We build 2U rack servers that are cooled only by chassis fans. We need a passive heatsink for their one LGA4189 processor, which technicians can fit and swap on the bench.

1. Volume is 50,000 a year. This is a mid-priced product: cost matters, but cooling comes first.
2. It carries 250 W with the processor lid below 85 °C in 35 °C inlet air.
3. The fans give 10 l/s at no more than 80 Pa. Air may enter from either end.
4. The board leaves 79 × 114 mm, with the air along the 114. The air shroud is 67 mm above the lid.
5. The lid is 50 × 70 mm, long side along the air. The face on it must be flat to 0.08 mm.
6. The server has four M4 studs, on 58 mm across and 95 mm along the air. Their tips stand 11 mm above the lid. Tightening draws them up 2 mm, and springs then pull each with 300 N.
7. Technicians tighten from above with a T30 driver, 8 mm shank, to 0.904 N·m. No fastener may come off the sink.
8. While one end is tightened, the other must not lift. The server has a catch by each stud, its underside 2.5 mm below the lid's top, 20 to 24 mm from the long centreline and 53.5 to 55.5 mm from the cross centreline. Each may pull 45 N.
9. Hooking and unhooking the catches is done by finger, with 15 N at most.
10. Mass is 550 g at most.
11. Pin 1's corner must show without print.
12. Everything is lead-free.

The maker is a thermal-products firm with machining, presswork, moulding, wire forming, plating, soldering and assembly. It buys from foundries, extruders, forgers, fastener houses, heat-pipe and vapour-chamber makers, and printers.

# The design

**What the brief asks of the sink**

At 10 l/s, 250 W warms the air by 250 / (1.14 × 1,006 × 0.010) = 22 °C, so it leaves at 57 °C. That leaves 28 °C between outlet air and lid limit. The base must also carry 4 × 300 N without bowing the contact face, and each corner needs a captive fastener and a latch.

Below, x runs across the fins and y along the air.

**1. Getting heat to the top of 60 mm fins**

The shroud allows fins 60 mm high. Heated only at the foot, a 0.35 mm aluminium fin works poorly: with about 80 W/m²K, m = √(2 × 80 / (220 × 0.00035)) = 46 per metre, and tanh(2.7)/2.7 = 36% efficiency. A vapour chamber spreads heat in the base but leaves this problem.

So five 6 mm heat pipes carry heat up into the fins, at 31, 46.5 and 48 mm above the deck. If they took all the heat, each would average 50 W; their maker must confirm that the flattened pipes carry it. They are bought bent, with lower legs flattened to 3 mm.

**2. Where the bends go**

Bends outside the fins would cost fin width. Instead, three pipes bend at one side and two at the other, inside slots in the side fins. The 16 mm bends start 1.7 mm beyond the centre fins and stay 0.7 mm inside the base walls.

**3. Fin pitch against 80 Pa**

There are 47 fins at 1.6 mm pitch, with 1.25 mm gaps. The open area is 46 × 1.25 × 59.3 = 3,410 mm², so air moves at 2.9 m/s. Friction in the longest channels is 96/444 × 111/2.5 × 4.9 = 47 Pa. At 1.2 mm pitch the same sum gives about 110 Pa, which is too much.

Copper fins conduct better, but 86,000 mm³ of them would weigh 770 g. Aluminium 1050 weighs about 233 g.

**4. Fins that leave the corners free**

The centre stack has 21 fins, 111 mm long. Each side stack has 13 fins, 78 mm long, which leaves the corners to studs, driver and latches. The fins are stamped and zipped in a progressive die. Folded flanges close the channels, and dovetails hold each stack together before soldering.

**5. Copper only over the processor**

A copper slab of 111 × 78 × 4.5 mm weighs 349 g. With 233 g of fins and 76 g of pipes that makes 658 g. So a 51.4 × 72 mm copper plate covers the lid, and an aluminium frame carries the load. The plate's boss rises through the frame's window, flush with the deck, so the fins stand on both. Its shoulders lie under the frame, which presses them down.

**6. Walls that carry the clamp load**

If the lid presses back evenly, the bending moment at mid-length is 600 × (47.5 − 17.5) = 18,000 N·mm. Beside the window only two edge strips remain. As flat strips they would see about 720 MPa. With walls 1.4 mm thick, rising to 24.5 mm, their second moment is about 5,400 mm⁴ and the stress is 18,000 × 15.3 / 5,400 = 51 MPa. Folded sheet cannot give a 4.5 mm floor and a 1.4 mm wall in one piece; a 6063-T6 extrusion can.

**7. Nuts that float**

The deck is 5.8 mm above the lid and the washer adds 1 mm, so the free studs stand 4.2 mm above the nuts' seats. Nuts fixed at deck height would hold the sink off the processor. Each nut can therefore rise 4.9 mm inside a moulded retainer, whose lip is meant to keep it captive.

The nut is PPS-GF40, moulded with its T30 recess and then tapped. If all the torque became pull, the thread would carry 0.904 / (0.2 × 0.004) = 1,130 N. Over 5.9 mm of engagement that is 1,130 / (π × 4 × 5.9 × 0.8) = 19 MPa in shear.

**8. A latch that also guards the nut**

One 1.4 mm spring wire per corner forms finger loop, pivot and foot. A 26° swing moves the toe 4.4 mm, in under the catch. The toe hangs 0.8 mm outboard of the pivot, so the catch's pull draws the wire further shut.

At 45 N on the catch's outer edge, the toe's bend sees 45 × 4.0 / (π × 1.4³/32) = 670 MPa. Its tight curve adds a third, which makes 890 MPa; spring-hard 301 wire yields at about 1,300 MPa. Unlocked, the loop's bar stands over the nut and blocks the driver, so the latch has to be closed first. Locked, the loop lets the 8 mm shank through.

**9. Solder that spares the pipes**

Water in a pipe reaches about 33 bar at 240 °C but 8 bar at 170 °C, and the flattened legs would swell. Tin-bismuth melts at 138 °C and is lead-free. Nickel plating lets the aluminium take it.

**How the pieces are made**

- Frame: extrude, saw, mill, drill, tumble, plate. Recess and peg-head channels run full length, so the die makes them.
- Contact plate: saw from copper bar, mill straight grooves and shoulders, plate. Its face is fly-cut after soldering, which removes the distortion.
- Fin stacks: one thickness and pitch, stamped, then plated.
- Retainers: injection-moulded in PBT-GF30, in two hands, with draft and a cage open from below.
- Wires: CNC-formed in two hands, with inside radii of at least one wire diameter, then stress-relieved.
- Nuts: moulded, drilled, countersunk and tapped.
- Label: die-cut PET film, which also covers most of the fins' lock slits.
- Bought: pipes, ISO 7089 M5 washers, and a printed pad of thermal compound.

**Order of assembly**

1. Paste the contact plate and lower the frame over it.
2. Line up the fin stacks; slide in three pipes from one side and two from the other.
3. Lower this pack into the plate's grooves, clamp and reflow.
4. Fly-cut and gauge the contact face.
5. Stand the sink on four pins; drop on washers and nuts.
6. Fit each wire to its retainer, lower both over the nut while easing the wire's foot past the frame's edge, and heat-stake the pegs from below.
7. Stick on the label and print the compound.

**Check against the brief**

1. Volume: the processes suit 50,000 a year. Cost: not costed.
2. Lid below 85 °C: to be tested; estimate 65 to 70 °C.
3. 80 Pa: to be tested; 47 Pa of friction, to which entry and pipes add. The ends are alike for air from either way.
4. Room: met. 78 × 113 mm over the wire toes, and 66.0 mm above the lid with label and compound.
5. Contact face: it covers the lid; 0.08 mm flatness to be tested on each soldered sink. Its bow under 4 × 300 N has still to be worked out.
6. Studs: met for place, with 4.5 mm holes countersunk to 7 mm. At 300 N the frame sees 51 MPa, against a yield of 170 MPa; at full torque its strength is open.
7. Driver and torque: met by calculation for the thread, 19 MPa against about 80 MPa in shear. Creep and the driver recess to be tested. Captive nuts: not shown, as the lip's hold is too small.
8. Catches: met for strength, 890 MPa at 45 N against about 1,300 MPa. Missed for lift: 0.4 mm of play at the toe and 0.1 mm at the pivot let an end rise 0.5 mm. Before release, the latch, its pivot included, must be changed to take up both plays as it locks, still with at most 45 N on the catch and 15 N at the finger. The model still has the present latch and pivot, without this change.
9. Finger force: to be tested on the changed latch; estimate for the present one 3.5 to 6 N.
10. Mass: met, 480 g.
11. Pin 1: met; one frame corner is cut back.
12. Lead-free: met by the choice of solder.

**Weak spots still open, and one point to check**

- The springs' 300 N takes only 0.24 N·m, so at 0.904 N·m the studs are on their stops. A full 1,130 N at each corner would mean about 190 MPa, above the frame's yield. The buyer must say how much pull the stops allow; if it is that much, the walls must be thicker.
- Solder at the ends of the short fins will creep until the load spreads. Whether the joints last must be worked out before release.
- A hard push of about 30 N against the unlocked stop can bend a wire, and the loop can perch near the middle of its swing. The retainer needs a higher stop tooth and a sharper detent.
- Off its stud, a nut pushed toward the opening in its cage's side has less than 0.1 mm of its flange under the lip on the far side. That opening must be closed at the lip's height, so that the lip holds the nut all round.
- The brief gives no sizes for the processor's carrier. Its clips must be checked against the frame's edges.

design.py (build123d, millimetres) builds the pieces and their assembly, and ends with product, the parts list, where each made piece names the folder of its shop programs. Its other words: bodies: what moves as one, the first standing still; joins: how the copies of a body hold; joints: a tree, each at 0 in the pose drawn; holds_by: the pair that keeps a setting, or hand, or load; flexible: thin and springy; stops: copies that meet at the end of a range; order: each copy with the way it comes from, and how far; show: about six seconds of the product at work; set: formed after fitting; prop: only held or worked on; bends: pressed aside as the other moves; part_of: the larger machine; yearly: how many are made in a year; spec: the ratings, loads, sizes and flows of such a product; turn: leaves its place by turning; tools: tool points with their payload; tolerances: datums, sizes and fits that matter, by piece.

FILE: design.py
"""Passive 2U heat sink for socket LGA4189. x runs across the fins, y along the air; heights count from the frame's underside."""
from math import cos, pi, radians, sin, tan

from build123d import *
from build123d.topology import SkipClean


# Base frame: an aluminium profile that runs along y
LENGTH, WIDTH, DECK = 111, 78, 4.5
WALL, WALL_TOP, WALL_LOW, WALL_END = 1.4, 24.5, 16.5, 38.5
WALL_R, STEP_R = 2, 1
RECESS_X, RECESS_Z = 26, 1.2  # takes the contact plate
CHANNEL_X, RAIL_X, CHANNEL_Z = 30.5, 36, 2.4  # room for the heads of the retainers' pegs
TONGUE_X, NOTCH_Y, EAR_X, EAR_Y, END_Y, INSIDE_R = 17.5, 51.5, 29.5, 55, 53, 1.5
KEY_Y, KEY_R = 47, 2.5  # one corner is cut back to mark pin 1
WINDOW_X, WINDOW_Y, WINDOW_R = 31.5, 22.7, 4.5
STUD_X, STUD_Y = 29, 47.5  # studs of the LGA4189 bolster plate
STUD_HOLE, STUD_MOUTH = 4.5, 7  # countersunk from below, to find the M4 studs

# Contact plate, on the LGA4189 lid
PLATE_X, PLATE_Y, PLATE_Z, BOSS_Y = 25.7, 36, -1.2, 22.5
SOLDER = 0.1  # room for solder over the shoulders, in the grooves and in the collars
SHOULDER_Z = RECESS_Z - SOLDER
GREASE = (46, 66, 0.1)
PACKAGE, SUBSTRATE, LID = (56.5, 77.5), 1.5, (50, 70, 3.5)  # LGA4189 processor
LIFT = SUBSTRATE + LID[2] + GREASE[2] - PLATE_Z

# Heat pipes
PIPE_D, PIPE_REACH, PIPE_R = 6, 33.9, 16  # the bends lie level with the outer fins
FLAT_W, FLAT_H, FLAT_TURN, PIPE_PITCH = 7.7, 3, 27, 8.7  # flattened lower legs
PIPE_GROOVE_W, PIPE_GROOVE_H = FLAT_W + SOLDER, FLAT_H + SOLDER
LEG_Z = DECK - PIPE_GROOVE_H / 2
TIP_D, TIP_CONE, TIP_L = 3.6, 1, 1.2
# y of the lower leg, y and z of the upper leg, the side on which the bend lies
PIPES = {"centre": (0, 0, 52.5, 1), "outer": (2 * PIPE_PITCH, 29, 51, 1), "inner": (PIPE_PITCH, 13.3, 35.2, -1)}

# Zipper fins; the folds of flanges and collars are square
FIN, PITCH, FIN_H, FIN_R, SEAM = 0.35, 1.6, 60, 1.5, 0.09
LONG_FINS, LONG_Y, SHORT_FINS, SHORT_Y = 21, 55.5, 13, 39
STACK_X = ((LONG_FINS + 2 * SHORT_FINS - 1) * PITCH + FIN) / 2
SLOT_W = 8
SHORT_LOCKS = (-30.3, 0, 30.3)
LONG_LOCKS = (-49.5, 0, 49.5)
LOCK_W, LOCK_H, LOCK_TAB = 3.2, 2.4, 2.2
HOOK_NECK, HOOK_HEAD, HOOK_L, HOOK_PLAY = 0.5, 1.4, 0.9, 0.02  # each lock's dovetail lies in a window of the next fin
NICK_H, NICK, LONG_NICKS, SHORT_NICKS = 6.5, 0.3, (12, 48), (30,)  # where each fin is cut off its strip
LABEL, LABEL_R = (69, 67, 0.2), 1.5

# Nut: heights count from the underside of its flange
WASHER_D, WASHER_BORE, WASHER_H = 10, 5.3, 1
NUT_D, NUT_H, FLANGE_D, FLANGE_H, NUT_DRAFT = 8.4, 15, 9.8, 1.2, 0.6
THREAD, THREAD_PITCH, THREAD_L, THREAD_MOUTH = 4, 0.7, 8, 4.6  # for the bolster's M4 stud; tapped in place of an unscrewing core
TORX_A, TORX_B, TORX_R, TORX_DEPTH, TORX_LEAD = 5.7, 4.15, 1.2, 3.6, 0.7  # ISO 10664 size 30 (5.6 and 4.05), with 0.1 of play
NUT_TURNS = 6  # the stud lifts the loose nut by so many turns; run down, the nut draws the sprung stud about 2 further in
NUT_FLOAT = (NUT_TURNS + 1) * THREAD_PITCH
NUT_PLAY = (STUD_HOLE - THREAD) / 2  # the nut follows its stud as far as the frame's hole lets it stand aside

# Anti-tilt wire, as locked: x outward, y toward the fins and z up from the foot of the nut's axis; angles lean outward
WIRE_D, WIRE_R, LOOP_R, FRONT_Y, REAR_Y = 1.4, 2.1, 5, -7, 6.5
PIVOT_X, PIVOT_Z, GROOVE_D = -7, 0.8, 1.6  # the pivot lies in a groove under the retainer
WIRE_PRELOAD = 2.5  # each corner of the loop is closed so many degrees further than it sits
LOOP_L, LOOP_LEAN, SWING = 24.5, 39, 26
TAIL_L, TAIL_LEAN, TAIL_Y = 3.5, 5, -2.1  # the free end
FOOT_L, FOOT_LEAN, KNEE_Y, HEEL_Y, TOE_Y = 10.2, 4.5, -7.5, -2.8, -9

# Retainer, in the same coordinates
DRAFT, SHUT_OFF = 1, 2.5
CAGE_R, LIP_H = 6.6, 1.2
LIP_R, LIP_Z = NUT_D / 2 + NUT_PLAY, WASHER_H + FLANGE_H + NUT_FLOAT
BORE_R, CAGE_H = FLANGE_D / 2 + NUT_PLAY + LIP_Z * tan(radians(SHUT_OFF)), LIP_Z + LIP_H
MOUTH_X, MOUTH_Y, MOUTH_STEP = -0.5, -3, 4.7
BLOCK_X, BLOCK_Y, BLOCK_H, POCKET_Z = (-8.9, -4), (-4.2, -0.5), 6.5, 5.3
SOLE_X, SOLE_Y, SOLE_H = (-5, 0.5), -7.5, 2
POST_X, POST_Y = (-3, MOUTH_X), (SOLE_Y, -5.3)
CORNER_X, CORNER_Y, CORNER_H = (4.4, 7), (-5.4, -1), 2.5
LUG_X, LUG_H, TAIL_LEAD = -11.6, 2.6, 1.2  # covers the pivot; its chamfer leads the wire's tail in
BACK_X, BACK_Y, FLOOR_Y, BEND_ROOM = (-2.3, 1.2), (3.9, 7.2), 5.6, 1.7  # the back wall, and its recess for the loop's rear leg
STOP_L, STOP_W, STOP_LAND, STOP_RAMP = 12.5, 4, 0.6, 2.3  # this tooth backs the unlocked leg, which snaps over its ramp when it is fitted
DETENT_L, DETENT_RAMP, DETENT_TIP = 7, 28, 0.2  # the rear leg springs 0.7 over this cone, which presses it to either stop
# heat-staked pegs: x, y, diameter, and the frame's thickness there
PEGS = [(5.2, -3.8, 2, DECK - CHANNEL_Z), (4.3, 5.2, 2, DECK - CHANNEL_Z), (-10, 0.4, 2.4, DECK - RECESS_Z)]
PEG_PLAY, PEG_BOSS, HEAD_RATIO, HEAD_H, HEAD_R = 0.2, 3.4, 1.6, 1.2, 0.8

CORNERS = [(1, -1), (-1, 1), (-1, -1), (1, 1)]
BASE = (Align.CENTER, Align.CENTER, Align.MIN)


def mirrored(half):
    """A closed outline from its half at +x."""
    return [*half, *[(-x, *rest) for x, *rest in reversed(half)]]


def outline(corners):
    """A face from corners (x, y) or (x, y, radius)."""
    with BuildSketch() as sketch:
        Polygon(*[c[:2] for c in corners], align=None)
        for radius in {c[2] for c in corners if c[2:]}:
            spots = [Vector(c[:2]) for c in corners if c[2:] == (radius,)]
            fillet([v for v in sketch.vertices() if any((v.center() - s).length < 1e-4 for s in spots)], radius)
    return sketch.sketch


def span(xs, ys):
    """A rectangle between two x and two y."""
    return outline([(xs[0], ys[0]), (xs[1], ys[0]), (xs[1], ys[1]), (xs[0], ys[1])])


def about_pivot(length, lean, aside=0):
    """x and z of a point so far along a leaning leg, and so far outboard of it."""
    point = Vector(aside, length).rotate(Axis.Z, -lean)
    return PIVOT_X + point.X, PIVOT_Z + point.Y


def at_corners(x, y):
    """A point of the retainer at each corner of the frame."""
    return [(sx * (STUD_X + x), sy * (STUD_Y - y)) for sx, sy in CORNERS]


FRAME_SECTION = mirrored([(RECESS_X, RECESS_Z), (RECESS_X, 0), (CHANNEL_X, 0), (CHANNEL_X, CHANNEL_Z), (RAIL_X, CHANNEL_Z), (RAIL_X, 0),
                          (WIDTH / 2, 0), (WIDTH / 2, WALL_TOP), (WIDTH / 2 - WALL, WALL_TOP), (WIDTH / 2 - WALL, DECK)])
FRAME_END = [(TONGUE_X, LENGTH / 2), (TONGUE_X, NOTCH_Y, INSIDE_R), (RECESS_X, NOTCH_Y, INSIDE_R), (RECESS_X, EAR_Y),
             (EAR_X, EAR_Y), (EAR_X, END_Y, INSIDE_R), (WIDTH / 2, END_Y)]
PEG_HOLES = [(spot, d + PEG_PLAY) for x, y, d, _ in PEGS for spot in at_corners(x, y)]


def make_frame():
    with BuildPart() as frame:
        with BuildSketch(Plane.XZ):
            add(outline(FRAME_SECTION))
        extrude(amount=LENGTH / 2, both=True)
        with BuildSketch():
            add(outline(mirrored(FRAME_END + [(x, -y, *r) for x, y, *r in reversed(FRAME_END)])))
            add(outline([(-WIDTH, -KEY_Y), (-WIDTH, -LENGTH), (-RAIL_X, -LENGTH), (-RAIL_X, -KEY_Y, KEY_R)]), mode=Mode.SUBTRACT)
        extrude(amount=WALL_TOP, mode=Mode.INTERSECT)
        with BuildSketch(Plane.YZ):
            add(outline(mirrored([(LENGTH, 0), (LENGTH, DECK), (END_Y, DECK), (END_Y, WALL_LOW, WALL_R), (WALL_END, WALL_LOW, STEP_R), (WALL_END, WALL_TOP, WALL_R)])))
        extrude(amount=WIDTH, both=True, mode=Mode.INTERSECT)
        with BuildSketch(Plane.YZ), Locations((WALL_R - KEY_Y, WALL_LOW - WALL_R)):
            Rectangle(2 * WALL_R, WALL_R, align=(Align.MAX, Align.MIN))
            Circle(WALL_R, mode=Mode.SUBTRACT)
        extrude(amount=-WIDTH, mode=Mode.SUBTRACT)
        with BuildSketch():
            RectangleRounded(2 * WINDOW_X, 2 * WINDOW_Y, WINDOW_R)
            for spot, d in PEG_HOLES:
                with Locations(spot):
                    Circle(d / 2)
        extrude(amount=DECK, mode=Mode.SUBTRACT)
        with Locations(at_corners(0, 0)), Locations(Rot(X=180)):
            CounterSinkHole(STUD_HOLE / 2, STUD_MOUTH / 2, DECK, counter_sink_angle=90)
    return frame.part


def make_plate():
    """Its shoulders lie under the frame, which presses it onto the processor. The contact face is fly-cut after soldering."""
    with BuildPart() as plate:
        with BuildSketch(Plane.YZ):
            add(outline(mirrored([(PLATE_Y, PLATE_Z), (PLATE_Y, SHOULDER_Z), (BOSS_Y, SHOULDER_Z), (BOSS_Y, DECK)])))
            with Locations((0, DECK)), GridLocations(PIPE_PITCH, 0, 5, 1):
                RectangleRounded(PIPE_GROOVE_W, 2 * PIPE_GROOVE_H, FLAT_H / 2, mode=Mode.SUBTRACT)
        extrude(amount=PLATE_X, both=True)
    return plate.part


def make_pipe(kind, hand=1):
    """A bought U with its bend toward +x; the origin lies in the middle of the flattened leg."""
    low_y, y, z, _ = PIPES[kind]
    upper = Vector(0, hand * (y - low_y), z - LEG_Z)
    plane, rise = Plane((0, 0, 0), x_dir=(1, 0, 0), z_dir=Vector(1, 0, 0).cross(upper)), upper.length
    bend_x, neck_x, tip_r = PIPE_REACH - PIPE_R, TIP_L + TIP_CONE - STACK_X, TIP_D / 2
    with BuildPart() as pipe:
        with BuildLine(plane) as path:
            CenterArc((bend_x, PIPE_R), PIPE_R, FLAT_TURN - 90, 90 - FLAT_TURN)
            Line((PIPE_REACH, PIPE_R), (PIPE_REACH, rise - PIPE_R))
            CenterArc((bend_x, rise - PIPE_R), PIPE_R, 0, 90)
            Line((bend_x, rise), (neck_x, rise))
        way = path.wire()
        with BuildSketch(Plane(way @ 0, x_dir=-plane.z_dir, z_dir=way % 0)) as round_end:
            Circle(PIPE_D / 2)
        sweep()
        with BuildSketch(Plane.YZ.offset(bend_x)) as flat:
            SlotOverall(FLAT_W, FLAT_H)
        extrude(amount=-bend_x - PLATE_X - FLAT_H / 2)
        fillet(pipe.faces().filter_by(Plane.YZ).filter_by_position(Axis.Z, -1, 1).sort_by(Axis.X)[0].edges(), FLAT_H / 2.5)
        loft([flat.sketch, round_end.sketch])
        with BuildSketch(plane), Locations((neck_x, rise)):
            add(outline([(0, 0), (0, PIPE_D / 2), (-TIP_CONE, tip_r), (-TIP_CONE - TIP_L, tip_r, 0.9 * TIP_L), (-TIP_CONE - TIP_L, 0)]))
        revolve(axis=Axis(upper, (1, 0, 0)))
    return pipe.part


def lock_tab(x):
    """Corners of the two slits that free a lock tab in a fin's top edge."""
    root, r = FIN_H - LOCK_H, (LOCK_W - LOCK_TAB) / 2 - 0.1
    half = [(-LOCK_W / 2, FIN_H), (-LOCK_W / 2, root, r), (-LOCK_TAB / 2, root), (-LOCK_TAB / 2, FIN_H)]
    return [(x + dx, *rest) for dx, *rest in mirrored(half)]


def fin_stack(side):
    """Outline, flanges, collars and count of the stack at +x (1), in the middle (0) or at -x (-1). Plates lie in x, y."""
    half, locks, nicks, count = (SHORT_Y, SHORT_LOCKS, SHORT_NICKS, SHORT_FINS) if side else (LONG_Y, LONG_LOCKS, LONG_NICKS, LONG_FINS)
    legs = sorted({(hand * low_y, hand * y, z - DECK, bend) for low_y, y, z, bend in PIPES.values() for hand in (-1, 1)})
    bottom = [(-half, 0)]
    for low_y, y, z, bend in legs:
        if bend == side:  # a slot for the pipe's bend
            along = Vector(y - low_y, z + DECK - LEG_Z).normalized()
            across, end = Vector(along.Y, -along.X) * SLOT_W / 2, Vector(y, z) + along * SLOT_W / 2
            left, right = end - across, end + across
            feet = [(p.X - p.Y * along.X / along.Y, 0) for p in (left, right)]
            bottom += [feet[0], *[(p.X, p.Y, SLOT_W / 2 - 0.1) for p in (left, right)], feet[1]]
    bottom.append((half, 0))
    top = [(-half, FIN_H, FIN_R), *[corner for x in locks for corner in lock_tab(x)], (half, FIN_H, FIN_R)]
    edge = [(half - depth, y + way * (NICK_H / 2 - depth)) for y in nicks for way, depth in ((-1, 0), (-1, NICK), (1, NICK), (1, 0))]
    corners = bottom + edge + top[::-1] + [(-x, y) for x, y in reversed(edge)]
    inset = half - FIN_R
    flanges = [[(max(min(x, inset), -inset), y) for x, y, *_ in pair] for pair in zip(corners, corners[1:]) if pair[0][1] == pair[1][1] in (0, FIN_H)]
    return corners, flanges, [(y, z) for _, y, z, bend in legs if bend != side], count


def make_fin(side, first=False):
    """Its lock tabs and collars set the pitch; each tab hooks behind the next fin."""
    corners, flanges, collars, _ = fin_stack(side)
    bore = (PIPE_D + SOLDER) / 2
    locks = [(x, y) for x in (SHORT_LOCKS if side else LONG_LOCKS) for y in (FIN / 2, FIN_H - FIN / 2) if x or y > FIN]  # none over the centre pipe
    planes = [Plane(lock, x_dir=(1, 0, 0), z_dir=(0, -1, 0)) for lock in locks]
    hook = outline(mirrored([(HOOK_NECK / 2, 0), (HOOK_HEAD / 2, HOOK_L)]))
    with BuildPart() as fin:
        with BuildSketch():
            add(outline(corners))
            with Locations(collars):
                Circle(bore, mode=Mode.SUBTRACT)
        extrude(amount=FIN)
        with BuildSketch():
            add([span(sorted((x0, x1)), (y - FIN, y) if y else (0, FIN)) for (x0, y), (x1, _) in flanges])
        extrude(amount=PITCH - SEAM)
        with BuildSketch():
            with Locations(locks):
                Rectangle(LOCK_TAB, FIN)
            with Locations(collars):
                Circle(bore + FIN)
                Circle(bore, mode=Mode.SUBTRACT)
        extrude(amount=PITCH)
        if not first:
            with BuildSketch(*planes):
                add(hook)
                offset(amount=HOOK_PLAY, kind=Kind.INTERSECTION)
            extrude(amount=FIN / 2 + HOOK_PLAY, both=True, mode=Mode.SUBTRACT)
        with BuildSketch(*planes), Locations((0, PITCH)):
            add(hook)
        extrude(amount=FIN / 2, both=True)
    return fin.part


def make_fins(side):
    """Zipped, and parted off behind the last fin. That of a side stack keeps its flanges, which reach the centre stack."""
    fin, count = make_fin(side), fin_stack(side)[-1]
    fins = [make_fin(side, first=True), *[Pos(Z=k * PITCH) * fin for k in range(1, count)]]
    end = Plane.XY.offset((count - 1) * PITCH + (PITCH - HOOK_PLAY if side else FIN))
    with SkipClean(), BuildPart() as stack:
        add(fins[:-2] + [last.split(end, Keep.BOTTOM) for last in fins[-2:]])
    return stack.part


def make_label():
    with BuildPart() as label:
        with BuildSketch():
            RectangleRounded(*LABEL[:2], LABEL_R)
        extrude(amount=LABEL[2])
    return label.part


def make_nut(tapped=True):
    top_r = NUT_D / 2 - (NUT_H - FLANGE_H) * tan(radians(NUT_DRAFT))
    with BuildPart() as nut:
        with BuildSketch(Plane.XZ):
            add(outline([(0, 0), (FLANGE_D / 2, 0), (FLANGE_D / 2 - FLANGE_H * tan(radians(DRAFT)), FLANGE_H), (NUT_D / 2, FLANGE_H, 0.2), (top_r, NUT_H, 0.3),
                         (TORX_A / 2 + TORX_LEAD / 2, NUT_H), (TORX_B / 2, NUT_H - TORX_LEAD), (0, NUT_H - TORX_LEAD)]))
        revolve()
        with BuildSketch(Plane.XY.offset(NUT_H)) as recess:
            Circle(TORX_A / 2)
            with PolarLocations(TORX_B / 2 + TORX_R, 6):
                Circle(TORX_R, mode=Mode.SUBTRACT)
            fillet(recess.vertices(), 0.3)
        extrude(amount=-TORX_DEPTH, mode=Mode.SUBTRACT)
        if tapped:
            with Locations(Rot(X=180)):
                CounterSinkHole(THREAD / 2, THREAD_MOUTH / 2, THREAD_L, counter_sink_angle=90)
            Hole((THREAD - THREAD_PITCH) / 2)
    return nut.part


def wire_path(hand):
    """Corners and bend radii, from the free end round the loop and along the pivot to the foot."""
    tail, loop, pivot, foot = about_pivot(TAIL_L, TAIL_LEAN), about_pivot(LOOP_L, LOOP_LEAN), (PIVOT_X, PIVOT_Z), about_pivot(FOOT_L, 180 - FOOT_LEAN)
    way = [(tail, TAIL_Y), (tail, FRONT_Y), (loop, FRONT_Y), (loop, REAR_Y), (pivot, REAR_Y), (pivot, KNEE_Y), (foot, HEEL_Y), (foot, TOE_Y)]
    return [Vector(x, hand * y, z) for (x, z), y in way], [WIRE_R, LOOP_R, LOOP_R, WIRE_R, WIRE_R, WIRE_R]


def make_wire(hand):
    corners, radii = wire_path(hand)
    with BuildPart() as wire:
        with BuildLine():
            FilletPolyline(corners, radius=radii)
        with BuildSketch(Plane(corners[0], z_dir=(0, 1, 0))):
            Circle(WIRE_D / 2)
        sweep()
    return wire.part


def retainer_room():
    """What is open from below: the nut's cage, the pivot's groove with room for its bend, and the lead-in for the wire's tail."""
    with BuildPart() as room:
        with BuildSketch():
            Circle(BORE_R)
        extrude(amount=LIP_Z, taper=SHUT_OFF)
        for radius, start in ((GROOVE_D / 2, BLOCK_Y[0]), (BEND_ROOM, REAR_Y - WIRE_R)):
            with BuildSketch(Plane.XZ.offset(-start)), Locations((PIVOT_X, PIVOT_Z)):
                Circle(radius)
                Rectangle(2 * radius, PIVOT_Z, align=(Align.CENTER, Align.MAX))
            extrude(amount=start - BACK_Y[1])
        with BuildSketch(Plane.YZ.offset(LUG_X)):
            add(outline([(TAIL_Y, 0), (TAIL_Y + TAIL_LEAD, 0), (TAIL_Y, TAIL_LEAD)]))
        extrude(amount=BLOCK_X[0] - LUG_X)
        split(bisect_by=Plane.XY)
    return room.part


def tail_room(depth):
    """The wire's tail bears on the end of this pocket, and swings into it from inboard."""
    with BuildPart() as pocket:
        with BuildSketch(Plane.XZ.offset(-TAIL_Y)):
            add(span((LUG_X, about_pivot(TAIL_L, TAIL_LEAN)[0] + GROOVE_D / 2), (SOLE_H, POCKET_Z)))
            with Locations((PIVOT_X, PIVOT_Z)):
                Circle(TAIL_L - GROOVE_D / 2 - 0.1, mode=Mode.SUBTRACT)
        extrude(amount=depth)
    return pocket.part


def leg_room(root, y, depth, floor=0):
    """From y outward, all above the leg that runs from root to the top of the locked loop. Its slope is the locked stop."""
    leg = (Vector(about_pivot(LOOP_L, LOOP_LEAN)) - Vector(root)).normalized()
    under = Vector(root) + Vector(leg.Y, -leg.X) * WIRE_D / 2
    top = under + leg * LOOP_L
    with BuildPart() as room:
        with BuildSketch(Plane.XZ.offset(-y)):
            add(outline([(2 * LUG_X, floor), (under.X, floor), (under.X, under.Y), (top.X, top.Y), (2 * LUG_X, top.Y)]))
        extrude(amount=-depth)
    return room.part


def detent():
    """A cone at half swing, whose flank touches the rear leg at either stop."""
    ramp, (x, z) = radians(DETENT_RAMP), about_pivot(DETENT_L, LOOP_LEAN - SWING / 2)
    height = REAR_Y - FLOOR_Y + DETENT_L * sin(radians(SWING / 2)) * tan(ramp) - WIRE_D / 2 / cos(ramp)
    with BuildPart() as cone:
        with BuildSketch(Plane((x, FLOOR_Y, z))):
            add(outline([(0, height, DETENT_TIP), *mirrored([(height / tan(ramp), 0)])]))
            split(bisect_by=Plane.YZ)
        revolve(axis=Axis((x, 0, z), (0, 1, 0)))
    return cone.part


def peg(d, grip, staked):
    """It hangs from z = 0. As moulded it is longer by what the stake turns into the head."""
    with BuildPart() as head:
        Cylinder(HEAD_RATIO * d / 2, HEAD_H, align=BASE)
        fillet(head.edges().sort_by(Axis.Z)[0], HEAD_R)
    with BuildPart() as stud:
        with BuildSketch():
            Circle(d / 2)
        extrude(amount=-grip - (0 if staked else head.part.volume / (pi * d * d / 4)), taper=DRAFT / 2)
        if staked:
            add(Pos(Z=-grip - HEAD_H) * head.part)
        else:
            fillet(stud.edges().sort_by(Axis.Z)[0], d / 4)
    return stud.part

def make_retainer(hand, staked=True):
    """The nut and the wire go in from below, and the frame shuts them in."""
    unlocked, face = LOOP_LEAN - SWING, -WIRE_D / 2
    tooth = [(face, FLOOR_Y), (face, BACK_Y[1]), (face - STOP_LAND, BACK_Y[1]), (face - STOP_LAND - STOP_RAMP, FLOOR_Y)]
    with BuildPart() as retainer:
        extrude(span((LUG_X, BACK_X[1]), BACK_Y), 2 * CAGE_H, taper=DRAFT)
        with BuildSketch(Plane.XZ):
            add(outline([(LUG_X, 0), (BACK_X[1], 0), (BACK_X[1], CAGE_H), (BACK_X[0], CAGE_H),
                         about_pivot(STOP_L, unlocked), about_pivot(STOP_L, unlocked, tooth[-1][0]), (LUG_X, LUG_H)]))
        extrude(amount=-BACK_Y[1], mode=Mode.INTERSECT)
        with BuildSketch():
            Circle(CAGE_R)
        extrude(amount=CAGE_H, taper=DRAFT)
        extrude(span(POST_X, POST_Y), CAGE_H, taper=DRAFT)
        extrude(span(BLOCK_X, BLOCK_Y), BLOCK_H, taper=DRAFT)
        extrude(span((LUG_X, BLOCK_X[1]), (TAIL_Y, FLOOR_Y)), LUG_H, taper=DRAFT)
        # the nut is seen through the cage's mouth
        for y, floor in ((MOUTH_Y, 0), (0, MOUTH_STEP)):
            extrude(Pos(Z=CAGE_H) * span((MOUTH_X, 2 * CAGE_R), (SOLE_Y, y)), CAGE_H - floor, dir=(0, 0, -1), taper=DRAFT, mode=Mode.SUBTRACT)
        extrude(span(SOLE_X, (SOLE_Y, MOUTH_Y)), SOLE_H, taper=DRAFT)
        extrude(span(CORNER_X, CORNER_Y), CORNER_H, taper=DRAFT)
        with BuildSketch(), Locations(PEGS[1][:2]):
            Circle(PEG_BOSS / 2)
        extrude(amount=CORNER_H, taper=DRAFT)
        Cylinder(LIP_R, CAGE_H, align=BASE, mode=Mode.SUBTRACT)
        for room in (retainer_room(), tail_room(CAGE_R), leg_room((PIVOT_X, PIVOT_Z), FLOOR_Y, CAGE_R), leg_room(about_pivot(TAIL_L, TAIL_LEAN), -FLOOR_Y, -CAGE_R, SOLE_H)):
            add(room, mode=Mode.SUBTRACT)
        add(detent())
        with BuildSketch(Plane(Pos(PIVOT_X, 0, PIVOT_Z) * Rot(Y=unlocked)).offset(STOP_L)):
            add(outline(tooth))
        extrude(amount=-STOP_W)
        for x, y, d, grip in PEGS:
            add(Pos(x, y) * peg(d, grip, staked))
    return retainer.part if hand > 0 else mirror(retainer.part, Plane.XZ)


def make_washer():
    with BuildPart() as washer:
        Cylinder(WASHER_D / 2, WASHER_H, align=BASE)
        Hole(WASHER_BORE / 2)
    return washer.part


def make_grease():
    with BuildPart() as grease:
        Box(*GREASE, align=BASE)
    return grease.part


def make_processor():
    with BuildPart() as processor:
        Box(*PACKAGE, SUBSTRATE, align=BASE)
        with Locations((0, 0, SUBSTRATE)):
            Box(*LID, align=BASE)
    return processor.part


TOP = LIFT + DECK
LEGS = LIFT + LEG_Z
SEATS = [Pos(sx * STUD_X, sy * STUD_Y, TOP) * Rot(Z=90 - 90 * sx) for sx, sy in CORNERS]
UNLOCKED = Pos(PIVOT_X, 0, PIVOT_Z) * Rot(Y=-SWING) * Pos(-PIVOT_X, 0, -PIVOT_Z)


def stack_at(side, fins_before=0):
    """Its flanges point away from that side."""
    return Location(Plane((side * (STACK_X - fins_before * PITCH), 0, TOP), x_dir=(0, -side, 0), z_dir=(-side, 0, 0)))


if __name__ == "__main__":
    nut, washer = make_nut(), make_washer()
    retainer_r, retainer_l, wire_r, wire_l = make_retainer(1), make_retainer(-1), make_wire(1), make_wire(-1)
    assembly = Compound(children=[
        Pos(0, 0, LIFT) * make_frame(),  # Base frame-1
        Pos(0, 0, LIFT) * make_plate(),  # Contact plate-1
        stack_at(1) * make_fins(1),  # Right fin stack-1
        stack_at(1, SHORT_FINS) * make_fins(0),  # Centre fin stack-1
        stack_at(-1) * make_fins(-1),  # Left fin stack-1
        Pos(0, 0, LEGS) * make_pipe("centre"),  # Centre heat pipe-1
        Pos(0, -2 * PIPE_PITCH, LEGS) * make_pipe("outer", -1),  # Front outer heat pipe-1
        Pos(0, 2 * PIPE_PITCH, LEGS) * make_pipe("outer"),  # Rear outer heat pipe-1
        Pos(0, -PIPE_PITCH, LEGS) * Rot(Z=180) * make_pipe("inner"),  # Front inner heat pipe-1
        Pos(0, PIPE_PITCH, LEGS) * Rot(Z=180) * make_pipe("inner", -1),  # Rear inner heat pipe-1
        *[seat * retainer_r for seat in SEATS[:2]],  # Right-hand retainer
        *[seat * retainer_l for seat in SEATS[2:]],  # Left-hand retainer
        SEATS[0] * wire_r,  # Right-hand wire-1
        SEATS[1] * UNLOCKED * wire_r,  # Right-hand wire-2
        *[seat * UNLOCKED * wire_l for seat in SEATS[2:]],  # Left-hand wire
        *[seat * washer for seat in SEATS],  # Washer
        *[seat * Pos(0, 0, WASHER_H) * nut for seat in SEATS],  # Nut
        Pos(0, 0, TOP + FIN_H) * make_label(),  # Label-1
        Pos(0, 0, SUBSTRATE + LID[2]) * make_grease(),  # Thermal compound-1
        Location() * make_processor(),  # Processor-1
    ])

HANDED = [("Right", 1), ("Right", 2), ("Left", 1), ("Left", 2)]
RETAINERS, WIRES = ([f"{hand}-hand {piece}-{k}" for hand, k in HANDED] for piece in ("retainer", "wire"))
NUTS, WASHERS = ([f"{piece}-{k}" for k in (1, 2, 3, 4)] for piece in ("Nut", "Washer"))
STACKS = ["Right fin stack-1", "Centre fin stack-1", "Left fin stack-1"]
RIGHT_PIPES = ["Centre heat pipe-1", "Front outer heat pipe-1", "Rear outer heat pipe-1"]
LEFT_PIPES = ["Front inner heat pipe-1", "Rear inner heat pipe-1"]
WATTS, STUD_PULL = 250, 300  # the bolster's springs pull each nut down with so many newtons
NUT_TORQUE = 0.904  # reached when the stud meets its stop
CATCH_PULL = 45  # on a locked wire's toe, while only the nuts at the other end are tight
TOE = about_pivot(FOOT_L, 180 - FOOT_LEAN)
LOCKED = [0, SWING, SWING, SWING]


def run_nuts(nuts, turns):
    """The nuts, so many turns up their studs."""
    return {f"nut {k}.{way}": turns * step for k in nuts for way, step in (("turn", 360), ("slide", THREAD_PITCH))}


product = {
    "name": "Passive 2U CPU heat sink, LGA4189",
    "yearly": 50000,
    "part_of": "2U server",
    "pieces": {
        "Base frame": {"folder": "base_frame", "material": "aluminium 6063-T6", "finish": "nickel"},
        "Contact plate": {"folder": "contact_plate", "material": "copper", "finish": "nickel"},
        **{f"{side} fin stack": {"folder": f"{side.lower()}_fins", "material": "aluminium 1050-H14", "finish": "nickel"} for side in ("Right", "Centre", "Left")},
        **{pipe[:-2]: {"bought": f"heat pipe 6 x {length}, sintered wick, water, bent, flattened to {FLAT_H} +-0.05", "material": "copper", "finish": "nickel", "grams": grams}
           for pipes, length, grams in ((RIGHT_PIPES, 168, 16), (LEFT_PIPES, 151, 14)) for pipe in pipes},
        **{f"{hand}-hand retainer": {"folder": f"{hand.lower()}_retainer", "material": "PBT-GF30 V0", "finish": "black plastic", "set": True} for hand in ("Right", "Left")},
        # the wires are also stress-relieved after forming
        **{f"{hand}-hand wire": {"folder": f"{hand.lower()}_wire", "material": "stainless spring steel 301", "finish": "stainless steel", "flexible": True} for hand in ("Right", "Left")},
        "Nut": {"folder": "nut", "material": "PPS-GF40", "finish": "#b3a07f plastic"},
        "Washer": {"bought": "ISO7089 M5", "material": "stainless steel 304", "finish": "stainless steel"},
        "Label": {"folder": "label", "material": "PET", "finish": "#0c0c14 plastic"},
        "Thermal compound": {"bought": "thermal grease, printed pad 46 x 66 x 0.1, 5 W/mK", "material": "silicone", "finish": "grey plastic", "grams": 0.8},
        "Processor": {"bought": f"LGA4189 CPU chip {WATTS} W", "material": "copper", "finish": "nickel", "grams": 110, "prop": True},
    },
    "bodies": {"sink": ["Base frame-1"], **{f"wire {k + 1}": [wire] for k, wire in enumerate(WIRES)}, **{f"nut {k + 1}": [nut] for k, nut in enumerate(NUTS)}},
    # tin-bismuth solder on the nickel plating, all joints in one reflow; the fixture presses boss and deck alike against the fins'
    # feet, so that their scatter goes into the solder over the shoulders, and bends the soft pipes home into their grooves
    "joins": [["Contact plate-1", "Base frame-1", "solder"],
              *[[stack, seat, "solder"] for stack in STACKS for seat in ("Base frame-1", "Contact plate-1")],
              *[[pipe, other, "solder"] for pipe in RIGHT_PIPES for other in ("Contact plate-1", *STACKS[1:])],
              *[[pipe, other, "solder"] for pipe in LEFT_PIPES for other in ("Contact plate-1", *STACKS[:2])],
              *[[retainer, "Base frame-1", "stake"] for retainer in RETAINERS],
              *[["Label-1", stack, "glue"] for stack in STACKS],
              # the compound only clings to the plate and never sets
              ["Thermal compound-1", "Contact plate-1", "glue"], ["Thermal compound-1", "Processor-1", "rests"]],
    "joints": [*[{"name": f"wire {k + 1}", "type": "hinge", "on": "sink", "moves": f"wire {k + 1}", "at": [sx * (STUD_X + PIVOT_X), sy * STUD_Y, TOP + PIVOT_Z],
                  "axis": [0, sx, 0], "range": [LOCKED[k] - SWING, LOCKED[k]], "holds_by": [WIRES[k], RETAINERS[k]]} for k, (sx, sy) in enumerate(CORNERS)],
               # in the server each nut is a screw joint on its stud, which holds it by thread friction
               *[{"name": f"nut {k + 1}", "type": "turn-slide", "on": "sink", "moves": f"nut {k + 1}", "at": [sx * STUD_X, sy * STUD_Y, TOP], "axis": [0, 0, 1],
                  "range": [0, NUT_FLOAT]} for k, (sx, sy) in enumerate(CORNERS)]],
    "stops": [stop for k in range(4) for stop in (
        {"joint": f"wire {k + 1}", "at": LOCKED[k], "between": [WIRES[k], RETAINERS[k]]},
        {"joint": f"wire {k + 1}", "at": LOCKED[k] - SWING, "between": [WIRES[k], RETAINERS[k]]},
        {"joint": f"nut {k + 1}.slide", "at": 0, "between": [NUTS[k], WASHERS[k]]},
        {"joint": f"nut {k + 1}.slide", "at": NUT_FLOAT, "between": [NUTS[k], RETAINERS[k]]})],
    "bends": [list(pair) for pair in zip(WIRES, RETAINERS)],
    "order": [
        # in service the processor is clipped under the sink in its carrier, and both go onto the socket
        {"put": ["Processor-1"]},
        {"group": "sink", "steps": [
            {"put": ["Contact plate-1"]},
            {"put": ["Base frame-1"], "from": [0, 0, 1], "travel": 10},
            {"group": "fin pack", "steps": [
                {"put": ["Centre fin stack-1"]},
                {"put": ["Right fin stack-1"], "from": [1, 0, 0], "travel": 10},
                {"put": ["Left fin stack-1"], "from": [-1, 0, 0], "travel": 10},
                {"put": RIGHT_PIPES, "from": [1, 0, 0], "travel": 80},
                {"put": LEFT_PIPES, "from": [-1, 0, 0], "travel": 80}]},
            {"put": ["@fin pack"], "from": [0, 0, 1], "travel": 30},
            # after reflow and fly-cut the sink stands on four pins, which centre washers and nuts through the stud holes
            {"put": WASHERS, "from": [0, 0, 1], "travel": 70},
            {"put": NUTS, "from": [0, 0, 1], "travel": 70},
            *[step for k, (sx, sy) in enumerate(CORNERS) for step in (
                {"group": f"corner {k + 1}", "steps": [
                    {"put": [RETAINERS[k]]},
                    # the loop springs open over the lug's chamfer and the tooth's ramp, and then grips its retainer
                    {"put": [WIRES[k]], "turn": {"at": [sx * (STUD_X + PIVOT_X), sy * STUD_Y, TOP + PIVOT_Z], "axis": [0, sx, 0], "angle": LOCKED[k] - 55}, "from": [0, 0, -1], "travel": 30}]},
                # it goes on with its wire locked, and is staked from below
                {"put": [f"@corner {k + 1}"], "from": [0, 0, 1], "travel": 75})],
            {"put": ["Label-1"], "from": [0, 0, 1], "travel": 10},
            {"put": ["Thermal compound-1"], "from": [0, 0, -1], "travel": 10}]},
        {"put": ["@sink"], "from": [0, 0, 1], "travel": 20}],
    "show": [{"move": run_nuts((1, 2, 3, 4), NUT_TURNS) | {"wire 1": -SWING}, "seconds": 1.5},
             {"move": {f"wire {k + 1}": LOCKED[k] for k in range(4)}, "seconds": 1.5},
             {"move": run_nuts((1, 2), 0), "seconds": 1.5},
             {"move": run_nuts((3, 4), 0), "seconds": 1.5}],
    # the contact face is gauged on the soldered sink
    "tolerances": {"Contact plate": {"general": "ISO 2768-mK", "datums": [[0, PIPE_PITCH / 2, DECK]], "features": [
        {"at": [0, 0, PLATE_Z], "place": 0.04, "ra": 0.8}, {"at": [0, 0, DECK - PIPE_GROOVE_H], "place": 0.03}, {"at": [0, PLATE_Y - 5, SHOULDER_Z], "place": 0.03}]}},
    "spec": {"size": [113, WIDTH, 71], "grams": 480, "watts": WATTS, "air": {"in": [0, -1, 0], "watts": WATTS, "rise": 20, "m_s": 3, "inlet": 35},
             "mates": [["Contact plate-1", "LGA4189 processor lid"], ["Nut-1", "M4"]],
             # all four wires are unlocked for a swap
             "swap": {"pull": [0, 0, 1], "grip": "Centre fin stack-1", "release": "wire 1", "tools": True, "undo": NUTS},
             "loads": [*[{"on": nut, "newtons": STUD_PULL, "way": [0, 0, -1]} for nut in NUTS], {"joint": "nut 1.turn", "newton_metres": NUT_TORQUE},
                       {"on": WIRES[0], "newtons": CATCH_PULL, "way": [0, 0, -1], "at": [STUD_X + TOE[0], -STUD_Y + TOE_Y + 2, TOP + TOE[1]]}]},
}
